**Kick-off memo: UV disinfection mobile robot**

Our research group needs a remote-controlled robot that carries ultraviolet lamps into empty rooms. We will use it for our own disinfection experiments in wards and laboratories. The operator drives it in by radio, leaves, lights the lamps from outside and lets it stand for 15 to 30 minutes at each place. We will build 20 a year.

**Light**
- At least 280 W of UV-C lamp power, shared all round.
- Direct light from 0.6 to 1.5 m above the floor.
- Two hours on a 25.6 V battery, with 410 W allowed for the whole machine. No mains cord in use.

**Movement**
- It must move sideways between beds and turn on the spot, at 0.45 m/s or more when driving straight.
- It climbs a 1:12 ramp, holds there without power, and stands safely on a 10 degree slope.
- It must keep its course with one wheel 8 mm above the plane of the others.
- One person must be able to push a dead robot out of a room with less than 50 N.

**Size and place**
- At most 700 mm long, 600 mm wide and 2.0 m high, everything included, and 50 kg.
- Dry indoor rooms with hard floors.

**Safety**
- Anyone walking within 5 m must put the lamps out, without relying on software.
- One emergency stop must sit between 0.8 and 1.2 m above the floor.

**Service**
- Lamps, fuses and electronics must be reachable on site with the lamps' structure standing.

Cost matters moderately: this is a mid-priced machine, and special tooling needs a good reason.

Our workshop has welding, printers, a router, lathes, mills, saws and sheet-metal machines. Local firms do coating, moulding, casting, grinding, gear cutting and circuit boards, and we buy standard parts from catalogues.

**Design reasoning**

## What the loads are

I size everything for the full 50 kg. Each wheel then carries 50 × 9.81 / 4 = 123 N. I allow 250 N for knocks at thresholds.

On the 1:12 ramp the pull is 50 × 9.81 × 0.083 = 41 N. Accelerating at 0.5 m/s² adds 25 N.

A push on the tower tips the robot before it does anything worse. A single tube may break first: 82 N at its middle bends it with 82 × 1,167 / (4 × 387) = 62 MPa, and quartz glass bears about 50. It needs a guard, which isn't in the model yet. Tipping sideways takes 50 × 9.81 × 0.24 m = 118 N·m, lengthwise 50 × 9.81 × 0.181 m = 89 N·m. Towards a corner it takes both, √(118² + 89²) = 148 N·m, so this is the most the tower's foot must carry.

## How long a tube, and how many

The lit band asks for 0.9 m of glass. A 1,199 mm T8 tube of 36 W gives it in one piece. Tubes of 600 mm would need two tiers and twice the holders. Tubes of 1,500 mm would lift the top to about 2.12 m, over the limit.

On electronic ballasts such a tube takes about 32 W. Eight give 256 W, which is too little. Ten give 320 W and pair up on five twin ballasts. Two stand on each side of the column and three on each end. The glass runs from 507 to 1,675 mm above the floor.

The column is 210 × 170 mm, folded from 1.5 mm 5052 aluminium and left bare to reflect. Ballasts and wires are inside it, out of the light.

## Two hours without a cord

Two hours at 410 W is 820 Wh. A 25.6 V, 40 Ah lithium iron phosphate battery holds 1,024 Wh; a 30 Ah one holds 768 Wh and fails. The battery weighs 10 kg, so it sits on the floor plate between the axles.

A 600 W inverter feeds standard 230 V ballasts. At 90 % efficiency the tubes cost 320 / 0.9 = 356 W, and the controls take up to 0.8 A × 25.6 V = 20 W. That leaves 34 W, and behind the inverter 31 W, for ballast losses.

## Moving sideways

Two driven wheels with castors must turn before they can move aside, so they fail the brief. Four steered wheels need four more motors. I choose four mecanum wheels, 152.4 mm across, each with 15 rollers at 45 degrees.

Ramp and acceleration ask (41 + 25) × 0.0762 / 4 = 1.3 N·m at each wheel. The 42 mm planetary gearmotors give 2.7 N·m rated and 5.4 N·m peak, which leaves room for roller friction. At 65 rpm the robot does 0.52 m/s. A spring-applied brake holds 3 N·m at each wheel, where the ramp asks 41 × 0.0762 / 4 = 0.8 N·m and a 10 degree slope up to 2.3 N·m. A brake of 2 N·m would slip there. The 3 N·m take a gear ratio of 50 behind the 0.06 N·m brake, which the motor's order must still name.

The rollers hang between bent tabs on two 2 mm plates. A tab is 13 mm wide at its bend and its pin sits 15.6 mm away. With 250 N on one roller end it sees 250 × 15.6 / 56.3 = 69 MPa. Peak drive adds 50 × 15.6 / 8.7 = 90 MPa. The sum stays below the yield of 5052-H32, about 190 MPa. The tooth behind the tab doesn't: it narrows to 7.9 mm at its gullet, where the 250 N alone give 250 × 17.2 / 20.8 = 207 MPa. The plates must become thicker or their teeth broader, and be worked out for fatigue too.

## Keeping the wheel off the gearhead

A small gearhead can't carry an overhung wheel. A 12 mm stub axle in two 6001 bearings does, and a jaw coupling passes only torque. The wheel's middle lies 36 mm outside the outer bearing, and the bearings are 14 mm apart. At peak drive the floor also pushes the wheel sideways with 71 N. The outer bearing then takes (250 × 50 + 71 × 76) / 14 = 1,278 N, inside its static rating of over 2 kN.

The motor bracket is 4 mm S355. At the outer edge of its clamped foot, wheel load and peak side force bend it with (250 × 108 + 71 × 116) / 203 = 174 MPa, too near the yield of 5052 sheet. Two drives lie back to back on each axle line, with 2 mm between their encoders. That stack sets the width.

## Four wheels on an uneven floor

Mecanum wheels hold their course only while all four bear, and a stiff frame stands on three. Springs would let a tall tower sway. So the two front drives hang on a beam that rocks about a lengthwise shaft in two plain bushes.

The beam meets the floor plate after 3 mm at 134 mm from its middle, or 1.28 degrees. One wheel can then stand 480 × tan 1.28° = 10.7 mm above the plane of the other three. At the rear, 6 mm shims make up for the beam's 3 mm thickness and the 3 mm gap above it.

## Carrying the tower

A load-bearing shell would have to stay on during service. I weld a frame from 20 mm 6063 tube and two 80 mm channels, and let the 1.5 mm shell carry no more than the rear panel. Two solid 20 mm bars across the top take the tower's four M8 bolts on a 240 mm square. Under a push towards a corner one bolt sees (118 + 89) / (2 × 0.24) = 431 N. A 4 mm foot plate inside the lower tray brings the column's load out to them.

A dead robot pushed by its deck would make one stoop to 0.39 m. So two upright 20 mm aluminium bars behind the tower serve as handles, up to 0.96 m. Each is screwed to a 6 mm S355 foot under one of the tower's rear bolts, in a corner where no tube comes out and 38 mm from the nearest glass. At 0.9 m, 89 / 0.9 = 99 N tips a 50 kg robot lengthwise. All on one handle, that bends its foot at the bolt's hole with 99 × 472 / 186 = 251 MPa, below the yield of 355 MPa.

## Lamps that go out by themselves

Four motion sensors in the upper tray look 35 degrees down with 100 degree fields. Their contacts lie in series with the lamp relay's coil. The worst direction is midway between two sensors. There, 5 m out and 0.7 m up, a leg is 47 degrees off the nearest axis, inside the 50 degrees available.

Two latching stop buttons, on the deck's left rear corner and on the column's right face at 1,000 mm, act on the lamps and the drives. With both on the right, a person on the left would have to walk round the robot. A buzzer and a flashing lamp warn for a minute before the tubes strike.

## Making twenty sets

About half of the kinds of piece we make are laser-cut 5052 sheet, most of them folded. It needs no tools of its own and suits an inside bend radius of one thickness. Frame members are sawn; hubs, housings and axles are turned. The exception is the roller tread. At 1,200 a year, with a barrel shape that must be the same every time, it earns a mould and is moulded over a nylon core.

Where hands meet cut edges, large panels are chamfered 0.3 mm and small pieces are tumbled. Gearmotors, couplings, bearings, battery, inverter, ballasts, holders, relays, switches, sensors and radio are bought.

## Wires and air

Power runs along the left of the frame and signals along the right, with separate clips for battery leads and mains. The rear panel's leads hang in loops so that it can be laid down wired. The tower unplugs at two sockets in the deck.

One fan draws air in at the left and one blows it out at the right, beside the inverter. The inverter loses up to 39 W. Even at 32 m³/h, half the fan's free flow, that warms the air by only 3 to 4 K.

## Building it and opening it again

Frame and floor come first, then rocker, drives, wheels, the two bulkheads with their electronics, battery and deck. The tower is built aside, plugged in and bolted down together with the push handles, and the tubes are twisted in. The shell halves slide on from the ends and rise 21 mm into the deck's skirt. The battery is plugged in last, behind the rear panel.

For service the shell halves come off with the tower standing. The ballasts are behind a hatch, once two tubes are out.

## Check against the brief

- **Lamp power:** 320 W by estimate, from tubes on all four faces; to be measured. **Lit band:** met, 0.51 to 1.67 m.
- **Two hours at 410 W:** met on capacity, using 80 % of it, until ageing takes the rest; the draw is to be measured, and each ballast may lose 6 W at most.
- **Size:** met. 607 mm long over the switch guard, 540 mm wide over the hub screws, 1,819 mm high.
- **Mass:** about 46.5 kg estimated from the drawn pieces, and the wiring comes on top. That leaves little of the 50 kg; the cables, the tubes' guard and the stronger wheel plates must be added up before release, and the robot weighed.
- **Sideways travel and turning:** met by the wheels' layout. **Speed:** met, 0.52 m/s.
- **Ramp:** met for torque and brakes.
- **10 degree slope:** met for tipping if the centre of mass is near the estimated 0.45 m. Lengthwise it tips at atan(181 / 450) = 22 degrees. Sideways the rocker goes to its stop at about 17 degrees. Met for holding: facing along or across the slope, the brakes must hold 85 × 0.0762 / 4 = 1.6 N·m at each wheel, of their 3. Standing diagonally, two wheels hold it all, with 2.3 N·m each at 50 kg; the brakes have 1.3 times that. In an emergency stop they pull with 4 × 3 / 0.0762 = 157 N, which 0.45 m up brings 71 of the 83 N·m that tip the robot lengthwise at the estimated 46.5 kg; this stop must be tested for tipping.
- **Uneven floor:** met, 10.7 mm. **Dry rooms, hard floors:** met, with open vents and TPU treads.
- **Dead push:** four hand levers release the brakes, and two handles take the push 0.9 m up; about 40 N estimated, to be tested.
- **Lamps out within 5 m:** not shown yet. Geometry leaves legs 3 degrees to spare; to be tested midway between sensors, which need wider fields if it fails.
- **Stop height:** met, 1,000 mm.
- **Service:** met for tubes, fuses and electronics.
- **Twenty a year:** met by the processes chosen. **Cost:** not costed.

These weak spots stay open until the research group has said whether it can work with them:
- Changing the battery means taking off tower and deck.
- The sensors see movement, not a person who keeps still. So the lamps light only after the operator has searched the room and pressed the arming button on the deck's right rear corner. The controller then allows 30 s for leaving, in which even 0.25 m/s takes one out of the sensors' 7 m. Movement after that cancels the arming, and so does driving.
- On the left-hand side the only stop button is the deck's, 0.43 m up. A third would have to go on the column's left face.
- The brake levers are under the floor.
- At the push handles, 0.9 m up, 50 N brings 45 of the 46.5 × 9.81 × 0.181 = 83 N·m that tip the robot at the estimated 46.5 kg. The handles shade a little light.
- At peak the wheels push with 4 × 5.4 / 0.0762 = 283 N, while 118 N against a table edge 0.7 m up tips the robot at the estimated 46.5 kg. A tilt sensor therefore stops the drives at 8 degrees. Whether the robot then settles back must be worked out; if not, the drivers must keep each wheel below 118 × 0.0762 / 4 = 2.2 N·m.

design.py (build123d, millimetres) builds the pieces and their assembly, and ends with product, the parts list, where each made piece names the folder of its shop programs. Its other words: bodies: what moves as one, the first standing still; joins: how the copies of a body hold; joints: a tree, each at 0 in the pose drawn; stops: copies that meet at the end of a range; rolls: how it runs on the floor; cables: drawn only; order: each copy with the way it comes from, and how far; show: about six seconds of the product at work; along: threaded on before the wire is fixed; yearly: how many are made in a year; spec: the ratings, loads, sizes and flows of such a product; drives: what moves each axis. Part 1 of 5:

FILE: design.py
"""UV-C disinfection robot: a ten-tube lamp tower on a base with four mecanum wheels. The front is at -x."""

import math

from build123d import *


# Sheet; every bend has an inside radius of one thickness, except in the motor brackets and the rocker beam
SKIN = 1.5  # shell and column
SHEET = 2  # deck, trays, panels and wheel plates
CORNER_GAP = 0.5  # between the rims of a folded tray
EDGE_BREAK = 0.3  # chamfer on the cut edges of the large panels that a hand meets; small ones are tumbled
CLEAR = {3: 3.4, 4: 4.5, 5: 5.5, 6: 6.6, 8: 9}  # clearance holes by thread

# Base box
BASE_L, BASE_W = 570, 400
FLOOR_Z, DECK_Z = 122, 387  # underside of the floor, top of the deck
SKIRT = 22
FLOOR_T = 3
FLOOR_TOP = FLOOR_Z + FLOOR_T
SKIRT_PLAY = 1  # a side, for the bends and the paint
SHELL_L, SHELL_W = BASE_L - 2 * (SHEET + SKIRT_PLAY), BASE_W - 2 * (SHEET + SKIRT_PLAY)
SHELL_Z = FLOOR_Z - SKIN  # its lower flanges lie under the floor
SHELL_H = DECK_Z - 2 * SHEET - SHELL_Z
SHELL_PLAY, SHELL_DROP, LAP_INSET = 0.5, 21, 30  # each half drops clear of the skirt and slides off its end of the robot
FLANGE, FLANGE_HOLE, LAP = 18, 11, 28  # inward flanges and seam laps of shell and column
SHELL_FIXINGS = [(x, FLANGE_HOLE - SHELL_W / 2) for x in (-240, -80, 80, 240)] + [(FLANGE_HOLE - SHELL_L / 2, y) for y in (-100, 100)]  # of each half
VENT_Z, VENT_AF, VENT_BLANK, VENT_HOLE, VENT_PITCH = 200, 72, 24, 4, 8
INLET_X = 0
OUTLET_X = -170  # in the right wall, so that the air crosses the inverter's bay
PANEL_W, PANEL_H, PANEL_Z, PANEL_LAP = 330, 210, 250, 20  # rear service panel
PANEL_FIXINGS = [(u * (PANEL_W - PANEL_LAP) / 2, PANEL_Z + v * (PANEL_H - PANEL_LAP) / 2) for u in (-1, 0, 1) for v in (-1, 1)]
SWITCH_AT, CHARGE_AT = (-60, 275), (70, 205)  # y and z on the rear panel
GUARD_W, GUARD_H, GUARD_CORNER = 84, 38, 8  # stands out further than the main switch's knob
GRILLE_AT, GRILLE_HOLE, GRILLE_PITCH = (120, 311), 4.5, 7  # opposite the buzzer

# Mecanum wheels
WHEEL_D, WHEEL_W = 152.4, 55.5
WHEELBASE, TRACK = 362, 480
ROLLERS, ROLLER_ANGLE = 15, 45
ROLLER_D, ROLLER_L = 19, 38.1
ROLLER_R = (WHEEL_D - ROLLER_D) / 2  # circle of the rollers' middles
PIN_D, PIN_L, PIN_EDGE, PIN_TAP, PIN_DRILL = 6, 40, 0.3, 8, 9.5  # the pin spans from tab to tab
CORE_D, CORE_BORE, CORE_L = 11, 6.2, 39.4
CORE_GROOVE_D, CORE_GROOVE_W, CORE_GROOVE_PITCH = 9.4, 3, 16  # keys the tread
TAB_ROOT, TAB_TOP, TAB_TIP = 53, 66, 5
GULLET_R = 2.5  # rounds the foot of each tab, which takes the wheel's load once a turn
PLATE_BORE, HUB_PCD, HUB_SCREWS = 22, 50, 6
HUB_L = WHEEL_W - 2 * SHEET
HUB_D, HUB_FLANGE, HUB_WAIST, HUB_PILOT = 62, 8, 36, 21.9
HUB_RECESS, HUB_SEAT = 18, 32
HUB_DOWEL, HUB_DOWEL_L, HUB_DOWEL_HOLE = (0, 26), HUB_FLANGE + SHEET, 4.1  # one in each flange sets the two plates' tabs in line
EDGE = 0.5  # lead-in chamfer of turned pieces

# Wheel drives; places are distances from the robot's middle plane
MOTOR_FACE = 145
BRACKET_T, BRACKET_R, BRACKET_W, BRACKET_DROP, BRACKET_FOOT, BRACKET_CORNER = 4, 5, 76, 38, 79, 12
SHIM_T, SHIM_EDGE = 6, 10  # under the floor at the rear, where the front has its rocker
BRACKET_RISE = FLOOR_Z - SHIM_T - WHEEL_D / 2
BRACKET_BOLTS = [(x, y) for x in (-29, 29) for y in (88, 122)]  # from the axle line and the middle plane; a socket passes the motor
BEARING_BORE, BEARING_D, BEARING_W, BEARING_INNER = 12, 28, 8, 17.1  # 6001
COUPLING_AT, COUPLING_D, COUPLING_L, COUPLING_HUB, COUPLING_SCREW = 153, 25, 30, 10, 5  # jaw coupling
COUPLING_KEY, COUPLING_KEY_L, COUPLING_T1, COUPLING_T2 = 3, 12, 1.8, 1.4  # DIN 6885 A, in the width that 42 mm gearheads have on their 8 mm shaft
COUPLING_KEYS = (158, 177.5)  # in the motor's shaft and in the axle
SLEEVE_D, SLEEVE_BORE, SLEEVE_L, COLLAR_L = 16, 12.2, 6, 4
BEARING_AT = (186, 186 + BEARING_W + SLEEVE_L)
BEARING_END = BEARING_AT[1] + BEARING_W
HUB_AT = BEARING_END + COLLAR_L
HUB_NOSE_L = (TRACK - HUB_L) / 2 - HUB_AT
AXLE_AT, AXLE_COLLAR_D, AXLE_COLLAR_L, AXLE_TAP, AXLE_DRILL = 169, 16, 2, 10, 12
AXLE_STUB_D, AXLE_END_D = 7.98, 11.98  # slide into the coupling and the hub
AXLE_SEAT = BEARING_AT[0] - AXLE_AT
AXLE_L = HUB_AT + HUB_SEAT - 1 - AXLE_AT  # ends short of the washer, so that the end screw clamps the hub
WASHER_D, WASHER_T = 17, 4
KEY_B, KEY_L, KEY_T1, KEY_T2, KEY_AT = 4, 20, 2.5, 1.8, 224  # DIN 6885 A
HOUSING_AT = MOTOR_FACE + BRACKET_T
HOUSING_L, HOUSING_D, HOUSING_FLANGE_D, HOUSING_FLANGE, HOUSING_PCD = 62.5, 38, 70, 10, 58
HOUSING_RECESS_D, HOUSING_RECESS, HOUSING_BORE, HOUSING_ROOT, ACCESS_D = 42, 3.5, 26, 2, 8
HOUSING_SHOULDER = BEARING_AT[0] - HOUSING_AT
ACCESS_AT = COUPLING_AT + COUPLING_L - COUPLING_SCREW - HOUSING_AT
CIRCLIP_T, CIRCLIP_GROOVE, CIRCLIP_SLOT = 1.2, 29.4, 1.3  # DIN 472 28 x 1.2
CIRCLIP_AT = BEARING_END + 0.15
DOWEL_D, DOWEL_L = 4, 12
DOWEL_TIGHT, DOWEL_FREE, BOSS_FREE = DOWEL_D - 0.02, DOWEL_D + 0.05, 25.05  # reamed and bored holes
MOTOR_D, GEAR_L, CAN_L = 42, 50, 67  # planetary gear motor
BRAKE_D, BRAKE_L, ENCODER_L = 38, 17, 10
LEVER_L, LEVER_W, LEVER_T, LEVER_SEAT, LEVER_PLAY = 70, 10, 2, 30, 0.2  # hand release of each brake
LEVER_GRIP, LEVER_SWING = (22, 12, 8), 25
MOTOR_SHAFT, MOTOR_SHAFT_L = 8, 22
MOTOR_BOSS, MOTOR_BOSS_H, MOTOR_PCD, MOTOR_TAP = 25, 2.5, 32, 8
MOTOR_PLUG, MOTOR_PLUG_H = (18, 10), 8  # eight ways at 4.2 mm, 9 A each
MOTOR_LEAD = MOTOR_FACE - GEAR_L - CAN_L - BRAKE_L / 2  # the plug stands on the brake, and its cable rises through the floor

# The front drives hang on a beam that rocks about the robot's length, so that all four wheels bear on an uneven floor
ROCKER_T, ROCKER_R, ROCKER_L, ROCKER_W, ROCKER_H = 3, 4, 268, 92, 29
ROCKER_TOP = FLOOR_Z - SHIM_T + ROCKER_T
ROCKER_SWING = math.degrees(math.asin((FLOOR_Z - ROCKER_TOP) / (ROCKER_L / 2)))  # until an end of the beam meets the floor plate
ROCKER_SLOT = (30, 2 * MOTOR_LEAD + 30)  # passes the motors' plugs
PIVOT_Z, PIVOT_D, PIVOT_HOLE, JOURNAL_D, JOURNAL_L = 104, 12, 12.2, 9.94, 14
BUSH_BORE, BUSH_D, BUSH_L, BUSH_FLANGE, BUSH_T, BUSH_PLAY = 10, 12, 10, 18, 1, 0.2  # flanged plain bush
PIVOT_BLOCK, PIVOT_BOLT_Y = (15, 60, 30), 20
PIVOT_FACE = ROCKER_W / 2 + BUSH_PLAY + BUSH_T

# Welded frame
TUBE, TUBE_WALL = 20, 2
FRAME_W = 320
CROSS_W, CROSS_H, CROSS_WALL = 80, 25, 3
FRAME_BOLT_Y = 148  # holds the floor to the cross members
BEARER_L = SHELL_W - 2 * (FLANGE + SHELL_PLAY)  # its ends back the shell's upper flanges
WELD_VENT = 3  # in each tube that the welds close
TOWER_PITCH = 240  # four M8 on a square, over the bearers
RAIL_Y = (FRAME_W - TUBE) / 2
BEARER_Z = DECK_Z - SHEET - TUBE
POST_Z = FLOOR_TOP + TUBE
POST_L = BEARER_Z - POST_Z
RIVET_D, RIVET_HOLE = 4, 4.1
POST_RIVETS, CLIP_Z, CLIP_PILOT = (180, 330), (255, 310), 3.9
DECK_SCREW_Y = 60
BULKHEAD_X, BULKHEAD_Z = (TOWER_PITCH + TUBE) / 2, (155, 361)

# Battery
BATTERY_L, BATTERY_W, BATTERY_H = 168, 260, 175  # leaves room for a hand and a spanner over its terminals
BATTERY_POSTS, BATTERY_POST_H = [(45, -100), (-45, -100)], 3  # plus and minus
BATTERY_TRAY_L, BATTERY_TRAY_W, BATTERY_TRAY_H = BATTERY_L + 6, BATTERY_W + 6, 25
BATTERY_STUDS = [(x, y) for x in (-60, 60) for y in (-100, 100)]
PAD_T = 3
BATTERY_Z = FLOOR_TOP + SHEET + PAD_T
BATTERY_TOP = BATTERY_Z + BATTERY_H
BAR_L, BAR_W, BAR_H, BAR_WALL = 216, 30, 15, 3
ROD_X, ROD_L = 97, 205
HANDLE_SIZE, HANDLE_T, HANDLE_Y = (110, 20, 32), 3, 40
POST_FUSE_S, POST_FUSE_H, LUG_T = 22, 12, 1
FUSE_BAR_W, FUSE_BAR_T, FUSE_REACH = 20, 3, 28  # the terminal fuse sits beside the plus post, on an insulated stud
FUSE_SLEEVE, FUSE_FOOT, FUSE_STUD_L, FUSE_NUT = 11, 18, 25, (13, 6.5)
BOOT_WALL, BOOT_H, BOOT_GRIP, BOOT_NOTCH = 2, 29, 0.8, 9  # over the plus terminal
CONNECTOR_SIZE, CONNECTOR_LAP, CONNECTOR_POLE, CONNECTOR_HOLES = (48, 35, 16), 15, 8, (15, 34)  # a half of the battery's connector
CONNECTOR_AT, CONNECTOR_STUD_L = (248, -70), 25  # where the halves meet, on the floor behind the rear panel

# Units on the bulkheads: across (y at the rear, -y at the front) and z
STANDOFF_D, BOARD_STANDOFF, COVER_STANDOFF = 4.2, 10, 20
BOARD_T, BOARD_INSET, BOARD_HOLE, BOARD_CORNER = 1.6, 5, 3.2, 3
DRIVER_SIZE, DRIVER_AT = (120, 80), (0, 203)
DRIVER_PLUGS = {"motor a": (-29, 30), "motor b": (29, 30), "link": (-28, -32), "power": (38, -31)}
CONTROL_SIZE, CONTROL_AT = (130, 100), (65, 305)
CONTROL_PLUGS = {"power": (-48, 42), "relays": (-30, 42), "rails": (-12, 42), "charger": (4, 42), "radio": (20, 42), "left fan": (35, 42), "right fan": (47, 42),
                 "rear link": (-36, -42), "front link": (4, -42), "receiver": (40, -42), "tower": (58, -14)}
FOOT_T = 2  # fixing ears of the bought units
FUSE_BOX_AT, FUSE_BOX_SIZE, FUSE_BOX_HOLES = (-75, 300), (84, 110, 14), [(-32, -46), (32, 46)]
FUSE_WAYS = [(-32, -26), (-32, -8), (32, -26), (32, -8)]  # lamps, drives, control and a spare
MINUS_WAYS = [(-32, 10), (-32, 22), (-32, 34), (32, 10), (32, 22)]
FUSE_STUD, BLADE_SIZE, BLADE_PITCH, BLADE_GRIP = 42, (5.2, 0.8, 6.5), 9.3, 0.04  # ATO blade fuses
INLINE_SIZE, INLINE_EAR, INLINE_WAY = (22, 44, 14), 30, 14  # holder of a single blade fuse
CHARGE_FUSE_AT, DRIVE_TAP_AT, LAMP_TAP_AT = (-16, 300), (-74, 200), (74, 200)  # the last two guard the leads that read the relays' load sides
JUNCTION_SIZE, JUNCTION_WAY = (16, 44, 18), 9  # shares out a relay's load side, one lead to a terminal
DRIVE_JUNCTION_AT, LAMP_JUNCTION_AT = (-129, 205), (129, 205)
RELAY_SIZE, RELAY_EAR, RELAY_PIN = (30, 30, 32), 23, 9
DRIVE_RELAY_AT, LAMP_RELAY_AT = (-102, 195), (102, 195)
RECEIVER_AT, RECEIVER_SIZE, RECEIVER_PITCH = (105, 200), (28, 48, 14), 62
INVERTER_AT, INVERTER_SIZE, INVERTER_HOLES = (0, 303), (190, 110, 58), (208, 92)
INVERTER_END, INVERTER_TERMINAL_H, INVERTER_DC, INVERTER_AC = 103, 24, 18, 16
SSR_AT, SSR_SIZE, SSR_BASE, SSR_PITCH, SSR_TERMINAL = (-102, 200), (60, 45, 23), 3, 47.6, (24.3, 12.7, 14)
EARTH_AT, DECK_EARTH = (-128, 262), (-75, 65)  # the second is x and y under the deck
SOCKET_AT, SIGNAL_SOCKET_AT = (0, 70), (65, 70)  # mains and signals for the tower
SOCKET_BODY, SOCKET_PITCH, SOCKET_WAY, PLUG_H = (34, 20, 22), 48, 9, 22
CLIP_D, BATTERY_CLIP_D, MAINS_CLIP_D = 16, 11, 6
CLIP_W, CLIP_T, CLIP_ARM = 12, 1.4, 16
FAN_S, FAN_T, FAN_PITCH, FAN_FLANGE, FAN_BORE, FAN_HUB = 80, 25, 71.5, 4, 76.4, 35  # 80 mm fan
FAN_GAP, FAN_BRACKET, FAN_FOOT_STUDS = 1, (110, 24, 121), [(-48, 15), (48, 15)]  # the fans stand on the floor, free of the shell
FAN_Y = SHELL_W / 2 - SKIN - FAN_GAP - FAN_T - SHEET  # back of each bracket
SWITCH_PLATE, SWITCH_BODY, SWITCH_PITCH, SWITCH_HOLE, SWITCH_INDEX, SWITCH_STAGE = 64, 58, 48, 12, 22, 12.8  # 32 A cam switch
SWITCH_GRIP = 2 * SHEET  # panel and guard
STOP_HOLE, STOP_DEEP, STOP_TRAVEL = 22.3, 47, 5  # 22 mm stop button
STOP_TERMINAL = (5, 14)
DECK_STOP_AT = (240, -135)  # on the deck's left rear corner, beside the radio and clear of the tubes; the column's is on the right
CHARGE_HOLE, CHARGE_PINS, CHARGE_DEEP = 20.2, 11, 13.5  # four sockets: plus, minus and the two of the inhibit loop

# Radio
PLINTH_X, PLINTH_SIZE, PLINTH_SCREW_Y = 217, (82, 220, COVER_STANDOFF), 95
RADIO_X, RADIO_SIZE, RADIO_HOLES = 225, (66, 144, 46), (40, 110)
RADIO_Z = DECK_Z + COVER_STANDOFF
RADIO_PLUG_SIZE, RADIO_PLUG_Y, RADIO_PLUG_Z = (16, 76, 20), 12, 17
RADIO_LEAD = (198, 87)
ANTENNA_Y, ANTENNA_Z, ANTENNA_OUT, ANTENNA_L = 62, 36, 11, 250
SMA_D, SMA_PITCH, SMA_L = 6.35, 0.706, 4  # SMA thread, 1/4-36
WHIP_AT, WHIP_D, WHIP_L, WHIP_HOLE = (233, 130), 9, 112, 6.6
ARM_AT, ARM_D, ARM_L, ARM_HOLE, ARM_BEZEL, ARM_NUT = (212, 145), 16, 14, 16.2, (19, 2), (20, 2.5)  # arming button, M16 x 1, on the deck

# Tower
TRAY_L, TRAY_W, TRAY_H = 300, 290, 35
COLUMN_L, COLUMN_W = 210, 170
LAMP_D, LAMP_L, LAMP_CAP = 26, 1199.4, 16  # T8 tube of 36 W, between its cap faces
G13_PITCH, G13_PIN, G13_PIN_L = 12.7, 2.4, 7  # G13 cap
HOLDER_SPAN = 1201  # between the faces of two G13 holders
PEDESTAL_L, PEDESTAL_W, PEDESTAL_H, PEDESTAL_SCREW = 40, 30, 60, 45
HOLDER_H = 8.5
HOLDER_SLOT, HOLDER_TRACK, HOLDER_SEAT, HOLDER_SCREWS = 7.5, 2.9, 4, [(-9, 0), (12.5, 7.5)]  # the track takes G13 pins up to 2.67
ADAPTER_SIZE, ADAPTER_WAY, ADAPTER_HOLE = (35.5, 25.5, 22), (0, -6.5), 7  # the angle in each pedestal that the holder is screwed to
PIPE_D, PIPE_WALL, PIPE_HOLE, PIPE_L = 7, 1, 7.2, PEDESTAL_L - TUBE_WALL - SHEET  # carries the screw's force across the pedestal
CONTACT_W, CONTACT_T, CONTACT_ROOM = 6, 0.5, 1.4
CONTACT_LINE = [(-20, 7.9), (-4.5, 7.9), (-2, 6.3), (0, 7.45), (2, 6.3), (3.6, 7.3)]  # a leaf's inner face, from the tube's axis; its notch presses 0.3 onto the pin
CONTACT_ROOT = -16  # the leaf is free from here
LAMP_OUT = 24  # from the column's face to a tube's axis
SIDE_LAMP, END_LAMP = 82, 68  # from the middle of that face
COLUMN_Z = DECK_Z + TRAY_H
COLUMN_H = HOLDER_SPAN + 2 * (PEDESTAL_H + HOLDER_H)
COLUMN_TOP = COLUMN_Z + COLUMN_H
LID_Z = COLUMN_TOP + TRAY_H
COLUMN_FIXINGS = [(x, FLANGE_HOLE - COLUMN_W / 2) for x in (-75, -25, 25, 75)] + [(FLANGE_HOLE - COLUMN_L / 2, y) for y in (-45, 45)]  # of each half
SEAM_RIVETS = [COLUMN_H / 2 + 180 * k for k in (-2.5, -1.5, -0.5, 0.5, 1.5, 2.5)]
FRONT_LAMPS = [(-SIDE_LAMP, -COLUMN_W / 2, -90), (-COLUMN_L / 2, -END_LAMP, 180), (-COLUMN_L / 2, END_LAMP, 180), (-SIDE_LAMP, COLUMN_W / 2, 90),
               (-COLUMN_L / 2, 0, 180)]  # x, y and heading on the column
LAMPS = FRONT_LAMPS + [(-x, y, 180 - heading) for x, y, heading in reversed(FRONT_LAMPS)]
FOOT_PLATE, FOOT_OPENING = (280, 270, 4), (150, 110)  # inside the lower tray
SPACER_L = TRAY_H - SHEET
SPACER_D, SPACER_BORE, POST_D, POST_TAP = 20, 9, 14, 12
TOWER_SPACER_L = SPACER_L - FOOT_PLATE[2]
SPIGOT_D, SPIGOT_L, SPIGOT_HOLE = 14, 1.5, 15  # keeps each spacer in its place on the deck
PUSH_D, PUSH_L, PUSH_TAP, PUSH_DRILL = 20, 530, 18, 22  # upright push handles, held 0.9 m above the ground
PUSH_FOOT, PUSH_TOE, PUSH_AT = (72, 40, 6), 18, 42  # each foot lies under a rear tower bolt, with its handle behind the bolt
STAY_Z = (744, 773)  # two screws in the column's left face hold the ballast carrier
HATCH_OPENING, HATCH_Z, HATCH_LAP, HATCH_SCREW_X = (140, 428), 722, 15, 78  # in the column's right face, over the ballasts
HATCH_SCREWS = [(k * HATCH_SCREW_X, HATCH_Z + z) for k in (-1, 1) for z in (-210, -70, 70, 210)]
STOP_Z, STOP_BOX, STOP_BOX_BASE, STOP_BOX_WALL = 1000, (68, 68, 53), 27, 2.5  # on the column's right face, it holds the button 55 beyond the tubes
STOP_BOX_HOLES, STOP_BOX_WAY, STOP_BOX_ENTRY = [(-20, -27), (20, 27)], (0, -STOP_TERMINAL[1]), 20.4  # the cord comes through its back
SENSOR_D, SENSOR_HOLE, SENSOR_L, SENSOR_LENS, SENSOR_NUT = 12, 12.3, 22, (10, 3.5), (17, 3)  # M12 x 1
SENSOR_TILT, SENSOR_NOSE, SENSOR_SETBACK = 35, (2, 14.5), 15.5  # each looks down, from out beyond the rim and up from the tray's underside
SENSOR_SLOT, SENSOR_SLOT_Z, SENSOR_ASIDE = (17, 13), 17, 34  # in the upper tray's rims; at the ends between two lamps
SENSOR_BRACKET, SENSOR_BRACKET_TOP, SENSOR_BRACKET_HOLES = (26, 22), 10.5, [(-14, -7), (-14, 7)]  # width and foot; the holes from its bend
SENSOR_RISE = SENSOR_NOSE[1] - SHEET + SENSOR_SETBACK * math.sin(math.radians(SENSOR_TILT))  # of the bracket's hole over its foot
SENSOR_LEG = SENSOR_RISE / math.cos(math.radians(SENSOR_TILT))
SENSOR_BEND = SENSOR_NOSE[0] - SENSOR_SETBACK * math.cos(math.radians(SENSOR_TILT)) - SENSOR_RISE * math.tan(math.radians(SENSOR_TILT))  # from the rim
WARNING_Z, WARNING_L, WARNING_BEZEL, WARNING_LENS = 19, 24, (15, 1.5), (9.5, 2.5)  # M12 x 1, in the rear rim
CARRIER_W, CARRIER_H, CARRIER_FOOT = 160, 510, 26
CARRIER_Y = SKIN - COLUMN_W / 2 + SPACER_L
CARRIER_FIXINGS = [(x, CARRIER_Y + 15) for x in (-50, 50)]
BALLAST_SIZE, BALLAST_HOLES, BALLAST_PITCH, BALLAST_Z = (30, 280, 28), 268, 32, 662
BALLAST_LAMP_WAYS, BALLAST_MAINS_WAY, BALLAST_WAY_X = (-120, -106), 116, 7  # lower ends, upper ends
BALLASTS = [BALLAST_PITCH * k for k in range(-2, 3)]
BLOCK_Z, SIGNAL_BLOCK_Z = 862, 912  # distribution blocks for mains and signals
BLOCK_SIZE, BLOCK_HOLES, BLOCK_WAY = (84, 26, 20), 98, 12
TOWER_EARTH = (60, 824)
WIRE_WAYS, MAINS_WAY, SIGNAL_WAY = [(-45, 28), (45, 28)], (0, 8), (0, 40)  # grommets in the trays, and the two glands
GLAND_HOLE = 12.2
SMALL_GROMMET, LARGE_GROMMET = (12, 8, 16), (40, 32, 48)  # hole, bore, flange
MOTOR_GROMMET, RADIO_GROMMET = (28, 24, 34), (20, 16, 25)  # each passes a plug of its cable
COVER_SIZE = (130, 120, COVER_STANDOFF)
COVER_VENT, COVER_VENT_Z = (44, 6), 12  # in its front face, down from its top
COVER_SCREW_Y, LID_OPENING = 45, (100, 60)

# M12 x 1.5 cable gland
CABLE_GLAND_D = 12  # entry thread, major diameter
CABLE_GLAND_TL = 8  # length of the entry thread, from the hexagon
CABLE_GLAND_RING = 1  # sealing ring under the hexagon, squeezed
CABLE_GLAND_S = 15  # spanner size of body and dome nut
CABLE_GLAND_H = 21  # height above the panel, tightened
CABLE_GLAND_HEX = 5.0  # top of the body's hexagon above the panel
CABLE_GLAND_NECK = 12.4  # neck inside the dome nut
CABLE_GLAND_SEAL = 9.8  # outside of the seal
CABLE_GLAND_CMAX = 7  # thickest cable
CABLE_GLAND_NS = 18  # spanner size of the locknut
CABLE_GLAND_NT = 5  # thickness of the locknut
CABLE_GLAND_PANEL = 2  # panel between sealing ring and locknut, as drawn

# Standard fasteners by thread
PITCH = {3: 0.5, 4: 0.7, 5: 0.8, 6: 1, 8: 1.25}
TAP_DRILL = {3: 2.5, 4: 3.3, 5: 4.2, 6: 5, 8: 6.8}
BUTTON_HEAD = {3: (5.7, 1.65, 2), 4: (7.6, 2.2, 2.5), 6: (10.5, 3.3, 4), 8: (14, 4.4, 5)}  # ISO 7380: across, high, key
CAP_HEAD = {5: (8.5, 4), 6: (10, 5), 8: (13, 6)}  # ISO 4762: across, key
LOCK_NUT = {4: (7, 3.2, 5), 6: (10, 5.2, 7)}  # ISO 10511: flats, hexagon's height, height
CLINCH_NUT = {4: (5.4, 7.9, 2), 6: (8.7, 11, 4)}  # shank, body, height
CLINCH_HOLE = CLINCH_NUT[4][0]

ON_BASE = (Align.CENTER, Align.CENTER, Align.MIN)
UNDER_BASE = (Align.CENTER, Align.CENTER, Align.MAX)


def square(x, y=None):
    """The four corners of a centred rectangle."""
    return [(i * x / 2, j * (y or x) / 2) for i in (-1, 1) for j in (-1, 1)]


def shifted(at, points):
    return [(at[0] + x, at[1] + y) for x, y in points]


def with_opposite(points):
    return list(points) + [(-x, -y) for x, y in points]


def polar(radius, degrees):
    return radius * math.cos(math.radians(degrees)), radius * math.sin(math.radians(degrees))


def circle(diameter, count, start=0):
    return [polar(diameter / 2, start + 360 * k / count) for k in range(count)]


def board_holes(size):
    return square(size[0] - 2 * BOARD_INSET, size[1] - 2 * BOARD_INSET)


# Hole patterns that two pieces share
CORNERS = [(-1, -1), (-1, 1), (1, -1), (1, 1)]  # front left, front right, rear left, rear right
MOTOR_SCREWS, HOUSING_SCREWS, DOWELS = circle(MOTOR_PCD, 4, 45), circle(HOUSING_PCD, 4, 45), circle(HOUSING_PCD, 2)
FRONT_BOLTS, REAR_BOLTS = [[(i * WHEELBASE / 2 + x, j * y) for j in (-1, 1) for x, y in BRACKET_BOLTS] for i in (-1, 1)]
CROSS_BOLTS = square(2 * BRACKET_BOLTS[-1][0], 2 * FRAME_BOLT_Y)
FRAME_BOLTS = [at for i in (-1, 1) for at in shifted((i * WHEELBASE / 2, 0), CROSS_BOLTS)]
PIVOT_BOLTS = shifted((-WHEELBASE / 2, 0), square(2 * PIVOT_FACE + PIVOT_BLOCK[0], 2 * PIVOT_BOLT_Y))
FAN_STUDS = [(x + u, j * (FAN_Y + v)) for x, j in ((INLET_X, -1), (OUTLET_X, 1)) for u, v in FAN_FOOT_STUDS]
CONNECTOR_STUDS = shifted(CONNECTOR_AT, [(0, y) for y in CONNECTOR_HOLES])
FLOOR_LEADS = [(i * WHEELBASE / 2, j * MOTOR_LEAD) for i, j in CORNERS]
TIE_RODS = [(-ROD_X, 0), (ROD_X, 0)]
DECK_SCREWS = square(TOWER_PITCH, 2 * DECK_SCREW_Y)
SOCKETS = [SOCKET_AT, SIGNAL_SOCKET_AT]
SOCKET_SCREWS = [(x + k * SOCKET_PITCH / 2, y) for x, y in SOCKETS for k in (-1, 1)]
PLINTH_SCREWS = [(PLINTH_X, -PLINTH_SCREW_Y), (PLINTH_X, PLINTH_SCREW_Y)]
RADIO_SCREWS = shifted((RADIO_X, 0), square(*RADIO_HOLES))
COVER_SCREWS = [(0, -COVER_SCREW_Y), (0, COVER_SCREW_Y)]
BULKHEAD_RIVETS = [(u, z) for u in (-RAIL_Y, RAIL_Y) for z in POST_RIVETS]
DRIVER_STANDOFFS = shifted(DRIVER_AT, board_holes(DRIVER_SIZE))
REAR_STANDOFFS = DRIVER_STANDOFFS + shifted(CONTROL_AT, board_holes(CONTROL_SIZE))
INLINE_EARS = [(0, -INLINE_EAR), (0, INLINE_EAR)]
FRONT_FIXINGS = (shifted(INVERTER_AT, square(*INVERTER_HOLES)) + shifted(LAMP_RELAY_AT, [(0, RELAY_EAR), (0, -RELAY_EAR)])
                 + shifted(LAMP_TAP_AT, INLINE_EARS) + shifted(LAMP_JUNCTION_AT, INLINE_EARS))
SSR_FIXINGS = shifted(SSR_AT, [(0, -SSR_PITCH / 2), (0, SSR_PITCH / 2)])
REAR_FIXINGS = (shifted(FUSE_BOX_AT, FUSE_BOX_HOLES) + shifted(DRIVE_RELAY_AT, [(0, RELAY_EAR), (0, -RELAY_EAR)])
                + shifted(RECEIVER_AT, [(0, -RECEIVER_PITCH / 2), (0, RECEIVER_PITCH / 2)])
                + shifted(CHARGE_FUSE_AT, INLINE_EARS) + shifted(DRIVE_TAP_AT, INLINE_EARS) + shifted(DRIVE_JUNCTION_AT, INLINE_EARS))
BALLAST_FIXINGS = [(x, BALLAST_Z + k * BALLAST_HOLES / 2) for x in BALLASTS for k in (-1, 1)] + [(k * BLOCK_HOLES / 2, z) for z in (BLOCK_Z, SIGNAL_BLOCK_Z) for k in (-1, 1)]
PEDESTALS = [shifted((x, y), [polar(PEDESTAL_L / 2, heading)])[0] for x, y, heading in LAMPS]
LAMP_AXES = [shifted((x, y), [polar(LAMP_OUT, heading)])[0] for x, y, heading in LAMPS]
SENSORS = [(-TRAY_L / 2, SENSOR_ASIDE, 180), (0, -TRAY_W / 2, -90), (TRAY_L / 2, SENSOR_ASIDE, 0), (0, TRAY_W / 2, 90)]  # x, y and heading
WARNING_LAMP = (TRAY_L / 2, -SENSOR_ASIDE, 0)
SENSOR_FEET = [Pos(x, y) * Rot(0, 0, heading) * Pos(SENSOR_BEND, 0) for x, y, heading in SENSORS]
SENSOR_SCREWS = [tuple((foot * Pos(*hole)).position)[:2] for foot in SENSOR_FEET for hole in SENSOR_BRACKET_HOLES]
SENSOR_SEAT = Rot(0, SENSOR_TILT, 0) * Pos(0, 0, SENSOR_LEG) * Rot(0, 90, 0) * Rot(0, 0, 90)  # on the bracket's outer face, z along the line of sight
STOP_BOX_FIXINGS, STOP_ENTRY = shifted((0, STOP_Z), STOP_BOX_HOLES), shifted((0, STOP_Z), [STOP_BOX_WAY])
CONTACT_PLACES = [Pos(LAMP_OUT - PEDESTAL_L / 2, 0, HOLDER_H - HOLDER_SLOT + 0.5 + CONTACT_W / 2) * Rot(turn, 0, 0) for turn in (0, 180)]


# Sketches and blanks that several pieces share


def holes(diameter, points, plane=Plane.XY):
    with BuildSketch(plane) as pattern:
        with Locations(*points):
            Circle(diameter / 2)
    return pattern.sketch


def half_section(*points):
    """Half the section of a round piece, as (radius, z)."""
    with BuildSketch(Plane.XZ) as section:
        with BuildLine():
            Polyline(*points, close=True)
        make_face()
    return section.sketch


def keyway(radius, z, length, width):
    """The floor of a keyway on the +x side of a shaft."""
    with BuildSketch(Plane.YZ.offset(radius)) as floor:
        with Locations((0, z)):
            SlotOverall(length, width, rotation=90)
    return floor.sketch


def bent_section(plane, outside, thickness, radius=None):
    """The section of a sheet whose outer face follows the points, turning left at each bend."""
    radius, points = radius or thickness, [Vector(p) for p in outside]
    left = [Vector(0, 0, 1).cross(b - a).normalized() for a, b in zip(points, points[1:])]
    inside = [p + (m + n) * (thickness / (1 + m.dot(n))) for p, m, n in zip(points, left[:1] + left, left + left[-1:])]
    with BuildSketch(plane) as section:
        with BuildLine():
            FilletPolyline(*points, radius=radius + thickness)
            FilletPolyline(*inside, radius=radius)
            Line(points[0], inside[0])
            Line(points[-1], inside[-1])
        make_face()
    return section.sketch


def folded_tray(length, width, height):
    """A tray on z = 0 with four rims folded up; the long rims close the corners."""
    bend = 2 * SHEET
    with BuildPart() as tray:
        extrude(bent_section(Plane.YZ, [(-width / 2, height), (-width / 2, 0), (width / 2, 0), (width / 2, height)], SHEET), length / 2 - bend, both=True)
        extrude(bent_section(Plane.XZ, [(-length / 2, height), (-length / 2, 0), (length / 2, 0), (length / 2, height)], SHEET), width / 2 - bend, both=True)
        with BuildSketch(Plane.XY.offset(bend)):
            with GridLocations(0, width - SHEET, 1, 2):
                Rectangle(length, SHEET)
            with GridLocations(length - SHEET, 0, 2, 1):
                Rectangle(SHEET, width - 2 * SHEET - 2 * CORNER_GAP)
        extrude(amount=height - bend)
    return tray.part


def flanged(sheet, length, width, height):
    """A wall at -y and one at -x, with mitred flanges turned in at top and bottom."""
    bend, x, y = 2 * SKIN, length / 2, width / 2
    gap, mitre = bend + 2, FLANGE - bend  # each flange stops short of the corner
    with BuildPart() as wall:
        add(sheet)
        for z, up in [(0, 1), (height, -1)]:
            for start, along, inward, run in (((gap - x, bend - y), (1, 0, 0), (0, 1, 0), length - 2 * gap), ((bend - x, gap - y), (0, 1, 0), (1, 0, 0), width - 2 * gap)):
                with BuildSketch(Plane((*start, z + up * bend), inward, Vector(inward).cross(Vector(0, 0, up)))):
                    Circle(bend)
                    Circle(SKIN, mode=Mode.SUBTRACT)
                    Rectangle(bend, bend, align=Align.MAX, mode=Mode.INTERSECT)
                extrude(amount=run, dir=along)
                with BuildSketch(Plane.XY.offset(z)):
                    with BuildLine():
                        Polyline(*[Vector(start) + Vector(along) * u + Vector(inward) * v for u, v in ((0, 0), (run, 0), (run - mitre, mitre), (mitre, mitre))], close=True)
                    make_face()
                extrude(amount=SKIN, dir=(0, 0, up))
    return wall.part


def box_tube(width, depth, length):
    with BuildPart() as tube:
        with BuildSketch():
            Rectangle(width, depth)
            Rectangle(width - 2 * TUBE_WALL, depth - 2 * TUBE_WALL, mode=Mode.SUBTRACT)
        extrude(amount=length)
    return tube.part


def channel(width, height, wall, length):
    """A channel along x, lying on its back."""
    with BuildPart() as bar:
        with BuildSketch(Plane.YZ):
            Rectangle(width, height, align=(Align.CENTER, Align.MIN))
            with Locations((0, wall)):
                Rectangle(width - 2 * wall, height, align=(Align.CENTER, Align.MIN), mode=Mode.SUBTRACT)
        extrude(amount=length / 2, both=True)
    return bar.part


# Wheels


def make_wheel_plate(hand):
    """Its inner face lies on z = 0. Each tooth ends in a tab square to its roller; at +y the tab points to hand * x."""
    turn = math.radians(ROLLER_ANGLE)
    crease = (PIN_L / 2 - HUB_L / 2 * math.sin(turn)) / math.cos(turn)  # where the tab's inner face meets the plate's
    reach = (HUB_L / 2 - PIN_L / 2 * math.sin(turn)) / math.cos(turn)  # from there to the pin
    setback = SHEET * math.tan(turn / 2)
    root = crease - setback
    with BuildPart() as tab:
        with BuildSketch(Plane((root, TAB_ROOT, -SHEET), (0, 0, 1), (0, 1, 0))):
            Circle(2 * SHEET)
            Circle(SHEET, mode=Mode.SUBTRACT)
            Polygon((0, 0), (3 * SHEET, 0), polar(3 * SHEET, ROLLER_ANGLE), align=None, mode=Mode.INTERSECT)
        extrude(amount=TAB_TOP - TAB_ROOT)
        with BuildSketch(Plane((crease, 0, 0), (math.sin(turn), 0, -math.cos(turn)), (math.cos(turn), 0, math.sin(turn)))):
            low, high = (reach + 0.4 * TAB_TIP, ROLLER_R - 0.9 * TAB_TIP), (reach - 0.3 * TAB_TIP, ROLLER_R + 0.95 * TAB_TIP)
            with BuildLine():
                Polyline(high, (setback, TAB_TOP), (setback, TAB_ROOT), low)
                ThreePointArc(low, (reach + TAB_TIP, ROLLER_R), high)
            make_face()
            with Locations((reach, ROLLER_R)):
                Circle(CLEAR[3] / 2, mode=Mode.SUBTRACT)
        extrude(amount=SHEET, dir=(math.cos(turn), 0, math.sin(turn)))
    tip, gullet = Vector(root, TAB_TOP), Vector(root, TAB_ROOT - GULLET_R)
    to_next = tip.rotate(Axis.Z, -360 / ROLLERS) - gullet
    run_out = gullet + to_next.normalized().rotate(Axis.Z, -math.degrees(math.acos(GULLET_R / to_next.length))) * GULLET_R  # the next tooth's back is tangent here
    with BuildPart() as plate:
        with BuildSketch():
            Polygon(*[p.rotate(Axis.Z, 180 + 360 * k / ROLLERS) for k in range(ROLLERS) for p in (run_out, gullet, tip)], align=None)
            with PolarLocations(0, ROLLERS, 180):
                with Locations(gullet):
                    Circle(GULLET_R, mode=Mode.SUBTRACT)
            Circle(PLATE_BORE / 2, mode=Mode.SUBTRACT)
            with PolarLocations(HUB_PCD / 2, HUB_SCREWS):
                Circle(CLEAR[4] / 2, mode=Mode.SUBTRACT)
            with Locations(HUB_DOWEL):
                Circle(HUB_DOWEL_HOLE / 2, mode=Mode.SUBTRACT)
        extrude(amount=SHEET, dir=(0, 0, 1))
        with PolarLocations(0, ROLLERS, 180):
            add(tab.part)
        if hand < 0:
            mirror(about=Plane.YZ, mode=Mode.REPLACE)
    return plate.part


def make_wheel_plate_left():
    return make_wheel_plate(-1)


def make_wheel_plate_right():
    return make_wheel_plate(1)


def make_wheel_hub():
    """A spool between the wheel plates; its inner pilot, on z = 0, bears on the hub collar."""
    inner, outer = HUB_NOSE_L, HUB_NOSE_L + HUB_L
    pilot, rim, waist, bore, recess = HUB_PILOT / 2, HUB_D / 2, HUB_WAIST / 2, BEARING_BORE / 2, HUB_RECESS / 2
    with BuildPart() as hub:
        revolve(half_section((bore + EDGE, 0), (pilot - EDGE, 0), (pilot, EDGE), (pilot, inner), (rim - EDGE, inner), (rim, inner + EDGE),
                             (rim, inner + HUB_FLANGE), (waist, inner + HUB_FLANGE), (waist, outer - HUB_FLANGE), (rim, outer - HUB_FLANGE), (rim, outer - EDGE), (rim - EDGE, outer), (pilot, outer),
                             (pilot, outer + SHEET - EDGE), (pilot - EDGE, outer + SHEET), (recess, outer + SHEET), (recess, HUB_SEAT), (bore, HUB_SEAT), (bore, EDGE)), Axis.Z)
        Box(bore + KEY_T2, KEY_B, HUB_SEAT, align=(Align.MIN, Align.CENTER, Align.MIN), mode=Mode.SUBTRACT)  # keyway
        with PolarLocations(HUB_PCD / 2, HUB_SCREWS):
            Hole(4 / 2)  # M4
        with Locations(HUB_DOWEL):
            Hole(DOWEL_TIGHT / 2)
    return hub.part


def make_wheel_washer():
    with BuildPart() as washer:
        Cylinder(WASHER_D / 2, WASHER_T, align=ON_BASE)
        Hole(CLEAR[5] / 2)
    return washer.part


def make_roller_pin():
    with BuildPart() as pin:
        Cylinder(PIN_D / 2, PIN_L)
        chamfer(pin.edges().filter_by(GeomType.CIRCLE), PIN_EDGE)
        with Locations(Pos(0, 0, PIN_L / 2), Pos(0, 0, -PIN_L / 2) * Rot(180, 0, 0)):
            Hole(3 / 2, PIN_TAP)  # M3
            Hole(TAP_DRILL[3] / 2, PIN_DRILL)
    return pin.part


def make_roller_core():
    with BuildPart() as core:
        Cylinder(CORE_D / 2, CORE_L)
        with BuildSketch(*[Plane.XY.offset(k * CORE_GROOVE_PITCH / 2) for k in (-1, 1)]):
            Circle(CORE_D)
            Circle(CORE_GROOVE_D / 2, mode=Mode.SUBTRACT)
        extrude(amount=CORE_GROOVE_W / 2, both=True, mode=Mode.SUBTRACT)
        Hole(CORE_BORE / 2)
    return core.part


def roller_envelope():
    """Half the section of a barrel that rolls on the wheel's circle."""
    bow = (WHEEL_D / 2 - ROLLER_D / 2) / math.cos(math.radians(ROLLER_ANGLE)) ** 2 + ROLLER_D / 2
    end = ROLLER_D / 2 - bow + math.sqrt(bow**2 - (ROLLER_L / 2) ** 2)
    with BuildSketch(Plane.XZ) as section:
        with BuildLine():
            ThreePointArc((end, -ROLLER_L / 2), (ROLLER_D / 2, 0), (end, ROLLER_L / 2))
            Polyline((end, ROLLER_L / 2), (0, ROLLER_L / 2), (0, -ROLLER_L / 2), (end, -ROLLER_L / 2))
        make_face()
        fillet(section.vertices().group_by(Axis.X)[-1], 1)
    return section.sketch


def make_roller_tread():
    with BuildPart() as tread:
        revolve(roller_envelope(), Axis.Z)
        Hole(CORE_GROOVE_D / 2)
        add(make_roller_core(), mode=Mode.SUBTRACT)
    return tread.part


# Wheel drives


def make_stub_axle():
    stub, collar, seat, end = AXLE_STUB_D / 2, AXLE_COLLAR_D / 2, BEARING_BORE / 2, AXLE_END_D / 2
    with BuildPart() as axle:
        revolve(half_section((0, 0), (stub - EDGE, 0), (stub, EDGE), (stub, AXLE_SEAT - AXLE_COLLAR_L), (collar, AXLE_SEAT - AXLE_COLLAR_L), (collar, AXLE_SEAT), (seat, AXLE_SEAT),
                             (seat, BEARING_END - AXLE_AT), (end, BEARING_END - AXLE_AT + 1), (end, AXLE_L - EDGE), (end - EDGE, AXLE_L), (0, AXLE_L)), Axis.Z)
        extrude(keyway(MOTOR_SHAFT / 2 - COUPLING_T1, COUPLING_KEYS[1] - AXLE_AT, COUPLING_KEY_L, COUPLING_KEY), COUPLING_KEY, mode=Mode.SUBTRACT)
        extrude(keyway(seat - KEY_T1, KEY_AT - AXLE_AT, KEY_L, KEY_B), KEY_B, mode=Mode.SUBTRACT)
        with Locations((0, 0, AXLE_L)):
            Hole(5 / 2, AXLE_TAP)  # M5
            Hole(TAP_DRILL[5] / 2, AXLE_DRILL)
    return axle.part


def make_bearing_sleeve():
    with BuildPart() as sleeve:
        Cylinder(SLEEVE_D / 2, SLEEVE_L, align=ON_BASE)
        Hole(SLEEVE_BORE / 2)
    return sleeve.part


def make_hub_collar():
    """Bears on the outer bearing's inner ring with a whole face, which the keyed hub could not."""
    with BuildPart() as collar:
        Cylinder(SLEEVE_D / 2, COLLAR_L, align=ON_BASE)
        Hole(SLEEVE_BORE / 2)
    return collar.part


def make_bearing_housing():
    rim, barrel, seat, groove = HOUSING_FLANGE_D / 2, HOUSING_D / 2, BEARING_D / 2, CIRCLIP_AT - HOUSING_AT
    with BuildPart() as housing:
        revolve(half_section((HOUSING_RECESS_D / 2, 0), (rim - EDGE, 0), (rim, EDGE), (rim, HOUSING_FLANGE - EDGE), (rim - EDGE, HOUSING_FLANGE), (barrel + HOUSING_ROOT, HOUSING_FLANGE), (barrel, HOUSING_FLANGE + HOUSING_ROOT),
                             (barrel, HOUSING_L - EDGE), (barrel - EDGE, HOUSING_L), (seat + EDGE, HOUSING_L), (seat, HOUSING_L - EDGE),
                             (seat, groove + CIRCLIP_SLOT), (CIRCLIP_GROOVE / 2, groove + CIRCLIP_SLOT), (CIRCLIP_GROOVE / 2, groove), (seat, groove),
                             (seat, HOUSING_SHOULDER), (HOUSING_BORE / 2, HOUSING_SHOULDER), (HOUSING_BORE / 2, HOUSING_RECESS), (HOUSING_RECESS_D / 2, HOUSING_RECESS)), Axis.Z)
        extrude(holes(5, HOUSING_SCREWS), HOUSING_FLANGE, mode=Mode.SUBTRACT)  # M5
        extrude(holes(DOWEL_TIGHT, DOWELS), HOUSING_FLANGE, mode=Mode.SUBTRACT)
        extrude(holes(ACCESS_D, [(0, ACCESS_AT)], Plane.YZ), rim, mode=Mode.SUBTRACT)  # the key reaches the coupling's set screw
    return housing.part

def make_motor_bracket():
    """The motor seats on z = 0, on the axis; +y is up, and the foot runs back over the motor."""
    with BuildPart() as bracket:
        outside = [(BRACKET_T, -BRACKET_DROP), (BRACKET_T, BRACKET_RISE), (BRACKET_T - BRACKET_FOOT, BRACKET_RISE)]
        extrude(bent_section(Plane.ZY, outside, BRACKET_T, BRACKET_R), BRACKET_W / 2, both=True)
        fillet(bracket.edges().filter_by(Axis.Z).group_by(Axis.Y)[0], BRACKET_CORNER)
        for diameter, points in ((BOSS_FREE, [(0, 0)]), (CLEAR[4], MOTOR_SCREWS), (CLEAR[5], HOUSING_SCREWS), (DOWEL_FREE, DOWELS)):
            extrude(holes(diameter, points), BRACKET_T, mode=Mode.SUBTRACT)
        extrude(holes(CLEAR[6], [(x, y - MOTOR_FACE) for x, y in BRACKET_BOLTS], Plane.XZ.offset(-BRACKET_RISE)), BRACKET_T, mode=Mode.SUBTRACT)
    return bracket.part


def make_bracket_shim():
    """Its y is the distance from the robot's middle plane."""
    near, far = BRACKET_BOLTS[0][1], BRACKET_BOLTS[1][1]
    with BuildPart() as shim:
        with BuildSketch():
            with Locations((0, (near + far) / 2)):
                RectangleRounded(BRACKET_W, far - near + 2 * SHIM_EDGE, 2)
        extrude(amount=SHIM_T)
        with Locations(*BRACKET_BOLTS):
            Hole(CLEAR[6] / 2)
    return shim.part


def make_rocker_beam():
    """A channel along y with its back on z = 0 and its legs up; it is turned over about y."""
    half = ROCKER_W / 2
    with BuildPart() as beam:
        extrude(bent_section(Plane.XZ, [(-half, ROCKER_H), (-half, 0), (half, 0), (half, ROCKER_H)], ROCKER_T, ROCKER_R), ROCKER_L / 2, both=True)
        extrude(holes(6, with_opposite(BRACKET_BOLTS)), ROCKER_T, mode=Mode.SUBTRACT)  # flush studs
        with BuildSketch():
            RectangleRounded(*ROCKER_SLOT, 10)
        extrude(amount=ROCKER_T, mode=Mode.SUBTRACT)
        extrude(holes(PIVOT_HOLE, [(0, ROCKER_TOP - PIVOT_Z)], Plane.YZ), ROCKER_W, both=True, mode=Mode.SUBTRACT)
    return beam.part


def make_rocker_shaft():
    """Its shoulders lie flush with the beam's legs; it is welded to them inside."""
    with BuildPart() as shaft:
        Cylinder(JOURNAL_D / 2, ROCKER_W + 2 * JOURNAL_L)
        chamfer(shaft.edges().filter_by(GeomType.CIRCLE), EDGE)
        Cylinder(PIVOT_D / 2, ROCKER_W)
    return shaft.part


def make_pivot_block():
    """The bush's flange seats on x = 0; the block hangs from z = 0."""
    with BuildPart() as block:
        Box(*PIVOT_BLOCK, align=(Align.MIN, Align.CENTER, Align.MAX))
        extrude(holes(BUSH_D, [(0, PIVOT_Z - FLOOR_Z)], Plane.YZ), PIVOT_BLOCK[0], mode=Mode.SUBTRACT)
        with Locations(*[(PIVOT_BLOCK[0] / 2, k * PIVOT_BOLT_Y) for k in (-1, 1)]):
            Hole(CLEAR[6] / 2)
    return block.part


# Frame and base box


def make_cross_member():
    with BuildPart() as member:
        add(channel(CROSS_W, CROSS_H, CROSS_WALL, FRAME_W))
        with Locations(*[(y, x) for x, y in with_opposite(BRACKET_BOLTS) + CROSS_BOLTS]):
            Hole(CLINCH_NUT[6][0] / 2)
        with Locations(*with_opposite([(MOTOR_LEAD, 0)])):
            Hole(MOTOR_GROMMET[0] / 2)
    return member.part


def rail(length):
    with BuildPart() as tube:
        add(box_tube(TUBE, TUBE, length))
        extrude(holes(WELD_VENT, [(0, length / 2)], Plane.XZ), TUBE, mode=Mode.SUBTRACT)
    return tube.part


def make_bottom_rail():
    return rail(WHEELBASE - CROSS_W)


def make_top_rail():
    return rail(TOWER_PITCH - TUBE)


def make_frame_post():
    with BuildPart() as post:
        add(box_tube(TUBE, TUBE, POST_L))
        extrude(holes(RIVET_HOLE, [(0, z - POST_Z) for z in POST_RIVETS], Plane.YZ), TUBE, both=True, mode=Mode.SUBTRACT)
        extrude(holes(CLIP_PILOT, [(0, z - POST_Z) for z in CLIP_Z], Plane.XZ), TUBE, both=True, mode=Mode.SUBTRACT)
    return post.part


def make_tower_bearer():
    with BuildPart() as bearer:
        Box(BEARER_L, TUBE, TUBE)
        with GridLocations(TOWER_PITCH, 0, 2, 1):
            Hole(8 / 2)  # M8
        with GridLocations(2 * DECK_SCREW_Y, 0, 2, 1):
            Hole(6 / 2)  # M6
    return bearer.part


def make_floor_plate():
    inset = 2 * SKIN + SHELL_PLAY  # clears the shell's bends and laps
    with BuildPart() as floor:
        with BuildSketch():
            RectangleRounded(SHELL_L - 2 * inset, SHELL_W - 2 * inset, 2 * SKIN)
        extrude(amount=FLOOR_T)
        for diameter, points in ((CLEAR[6], REAR_BOLTS + FRAME_BOLTS + TIE_RODS), (CLINCH_NUT[6][0], PIVOT_BOLTS), (CLINCH_HOLE, with_opposite(SHELL_FIXINGS)),
                                 (CLEAR[4], BATTERY_STUDS), (4, FAN_STUDS + CONNECTOR_STUDS), (MOTOR_GROMMET[0], FLOOR_LEADS)):
            extrude(holes(diameter, points), FLOOR_T, mode=Mode.SUBTRACT)
    return floor.part


def vent_holes():
    """A diagonal grid of holes in an octagon, with a blank middle over the fan's hub."""
    steps, reach = range(-9, 10), (VENT_AF - VENT_HOLE) / 2
    grid = [(i * VENT_PITCH / 2, j * VENT_PITCH / 2) for i in steps for j in steps if (i + j) % 2 == 0]
    return [(x, y) for x, y in grid if max(abs(x), abs(y), (abs(x) + abs(y)) / math.sqrt(2)) <= reach and math.hypot(x, y) > (VENT_BLANK + VENT_HOLE) / 2]


def shell_half(vent_x):
    """A side and an end, with a short lap that backs the free edge of the other half's side."""
    bend, x, y = 2 * SKIN, SHELL_L / 2, SHELL_W / 2
    lap = y - SKIN - SHELL_PLAY / 2
    with BuildPart() as walls:
        extrude(bent_section(Plane.XY.offset(bend), [(LAP - x, lap), (-x, lap), (-x, -y), (x - SKIN, -y)], SKIN), SHELL_H - 2 * bend, dir=(0, 0, 1))
        with Locations((-x, y - bend - 2, 0), (-x, y - bend - 2, SHELL_H)):  # the lap stops short of the flanges
            Box(3 * LAP, LAP, 2 * LAP_INSET, align=(Align.CENTER, Align.MIN, Align.CENTER), mode=Mode.SUBTRACT)
    with BuildPart() as shell:
        add(flanged(walls.part, SHELL_L, SHELL_W, SHELL_H))
        extrude(holes(CLEAR[4] + 0.5, SHELL_FIXINGS), SKIN, mode=Mode.SUBTRACT)
        extrude(holes(VENT_HOLE, shifted((vent_x, VENT_Z - SHELL_Z), vent_holes()), Plane.XZ.offset(y)), -SKIN, mode=Mode.SUBTRACT)
    return shell.part


def make_front_shell():
    """The left side and the front."""
    return shell_half(INLET_X)


def make_rear_shell():
    """The right side and the rear, with the service opening"""
    end = Plane.YZ.offset(-SHELL_L / 2)
    with BuildPart() as shell:
        add(shell_half(-OUTLET_X))
        with BuildSketch(end):
            with Locations((0, PANEL_Z - SHELL_Z)):
                RectangleRounded(PANEL_W - 2 * PANEL_LAP, PANEL_H - 2 * PANEL_LAP, 8)
        extrude(amount=SKIN, mode=Mode.SUBTRACT)
        extrude(holes(CLINCH_HOLE, shifted((0, -SHELL_Z), PANEL_FIXINGS), end), SKIN, mode=Mode.SUBTRACT)
    return shell.part


def make_rear_panel():
    """Carries the main switch and the charge socket"""
    with BuildPart() as panel:
        with BuildSketch():
            RectangleRounded(PANEL_W, PANEL_H, 6)
        extrude(amount=SHEET)
        grille = shifted(GRILLE_AT, [(0, 0)] + [at for ring in (1, 2, 3) for at in circle(2 * ring * GRILLE_PITCH, 6 * ring)])
        for diameter, points in ((CLEAR[4] + 0.5, PANEL_FIXINGS), (CLEAR[4], shifted(SWITCH_AT, square(SWITCH_PITCH))), (SWITCH_HOLE, [SWITCH_AT]),
                                 (CHARGE_HOLE, [CHARGE_AT]), (GRILLE_HOLE, grille)):
            extrude(holes(diameter, shifted((0, -PANEL_Z), points)), SHEET, mode=Mode.SUBTRACT)
    return panel.part


def make_switch_guard():
    """Its cheeks meet a wall before the main switch's knob does"""
    half = GUARD_W / 2
    with BuildPart() as guard:
        extrude(bent_section(Plane.XZ, [(-half, GUARD_H), (-half, 0), (half, 0), (half, GUARD_H)], SHEET), SWITCH_PLATE / 2, both=True)
        fillet(guard.edges().filter_by(Axis.X).group_by(Axis.Z)[-1], GUARD_CORNER)
        for diameter, points in ((CLEAR[4], square(SWITCH_PITCH)), (SWITCH_HOLE, [(0, 0)])):
            extrude(holes(diameter, points), SHEET, mode=Mode.SUBTRACT)
    return guard.part


def make_fan_bracket():
    """Stands on its foot at z = 0, with its back on y = 0"""
    width, foot, height = FAN_BRACKET
    middle = (0, VENT_Z - FLOOR_TOP)
    with BuildPart() as bracket:
        extrude(bent_section(Plane.YZ, [(0, height), (0, 0), (foot, 0)], SHEET), width / 2, both=True)
        extrude(holes(CLEAR[4], FAN_FOOT_STUDS), SHEET, mode=Mode.SUBTRACT)
        for diameter, points in ((FAN_BORE, [middle]), (4, shifted(middle, square(FAN_PITCH)))):
            extrude(holes(diameter, points, Plane.XZ), -SHEET, mode=Mode.SUBTRACT)
    return bracket.part


def make_deck():
    """Drawn as it is folded, skirt up; it is turned over about y."""
    with BuildPart() as deck:
        add(folded_tray(BASE_L, BASE_W, SKIRT))
        for diameter, points in ((SPIGOT_HOLE, square(TOWER_PITCH)), (CLEAR[6] + 0.4, DECK_SCREWS), (CLINCH_HOLE, SOCKET_SCREWS), (4, [DECK_EARTH]),
                                 (STANDOFF_D, PLINTH_SCREWS), (RADIO_GROMMET[0], [RADIO_LEAD]), (WHIP_HOLE, [WHIP_AT]), (STOP_HOLE, [DECK_STOP_AT]), (ARM_HOLE, [ARM_AT])):
            extrude(holes(diameter, [(-x, y) for x, y in points]), SHEET, mode=Mode.SUBTRACT)
        with Locations(*[(-x, y) for x, y in SOCKETS]):
            Box(SOCKET_BODY[0] + 0.6, SOCKET_BODY[1] + 0.6, SHEET, align=ON_BASE, mode=Mode.SUBTRACT)
    return deck.part


def make_radio_plinth():
    """Drawn rims up; it is turned over about y."""
    with BuildPart() as plinth:
        add(folded_tray(*PLINTH_SIZE))
        for diameter, points in ((CLEAR[3], PLINTH_SCREWS + RADIO_SCREWS), (RADIO_GROMMET[0], [RADIO_LEAD])):
            extrude(holes(diameter, [(PLINTH_X - x, y) for x, y in points]), SHEET, mode=Mode.SUBTRACT)
    return plinth.part


def bulkhead(*patterns):
    """A plate across the frame; its y is the height above the ground."""
    with BuildPart() as plate:
        with BuildSketch():
            with Locations((0, sum(BULKHEAD_Z) / 2)):
                RectangleRounded(FRAME_W, BULKHEAD_Z[1] - BULKHEAD_Z[0], 5)
        extrude(amount=SHEET)
        for diameter, points in ((RIVET_HOLE, BULKHEAD_RIVETS), *patterns):
            extrude(holes(diameter, points), SHEET, mode=Mode.SUBTRACT)
    return plate.part


def make_front_bulkhead():
    return bulkhead((STANDOFF_D, DRIVER_STANDOFFS), (CLINCH_HOLE, FRONT_FIXINGS + SSR_FIXINGS), (4, [EARTH_AT]))


def make_rear_bulkhead():
    return bulkhead((STANDOFF_D, REAR_STANDOFFS), (CLINCH_HOLE, REAR_FIXINGS))


def make_battery_tray():
    with BuildPart() as tray:
        add(folded_tray(BATTERY_TRAY_L, BATTERY_TRAY_W, BATTERY_TRAY_H))
        extrude(holes(4, BATTERY_STUDS), SHEET, mode=Mode.SUBTRACT)  # flush studs
    return tray.part


def make_battery_pad():
    with BuildPart() as pad:
        with BuildSketch():
            RectangleRounded(BATTERY_L - 4, BATTERY_W - 4, 5)
        extrude(amount=PAD_T)
    return pad.part


def make_battery_bar():
    with BuildPart() as bar:
        add(channel(BAR_W, BAR_H, BAR_WALL, BAR_L))
        with Locations(*TIE_RODS):
            Hole(CLEAR[6] / 2)
    return bar.part


def bare_board(size):
    with BuildPart() as board:
        with BuildSketch():
            RectangleRounded(*size, BOARD_CORNER)
        extrude(amount=BOARD_T)
        with Locations(*board_holes(size)):
            Hole(BOARD_HOLE / 2)
    return board.part
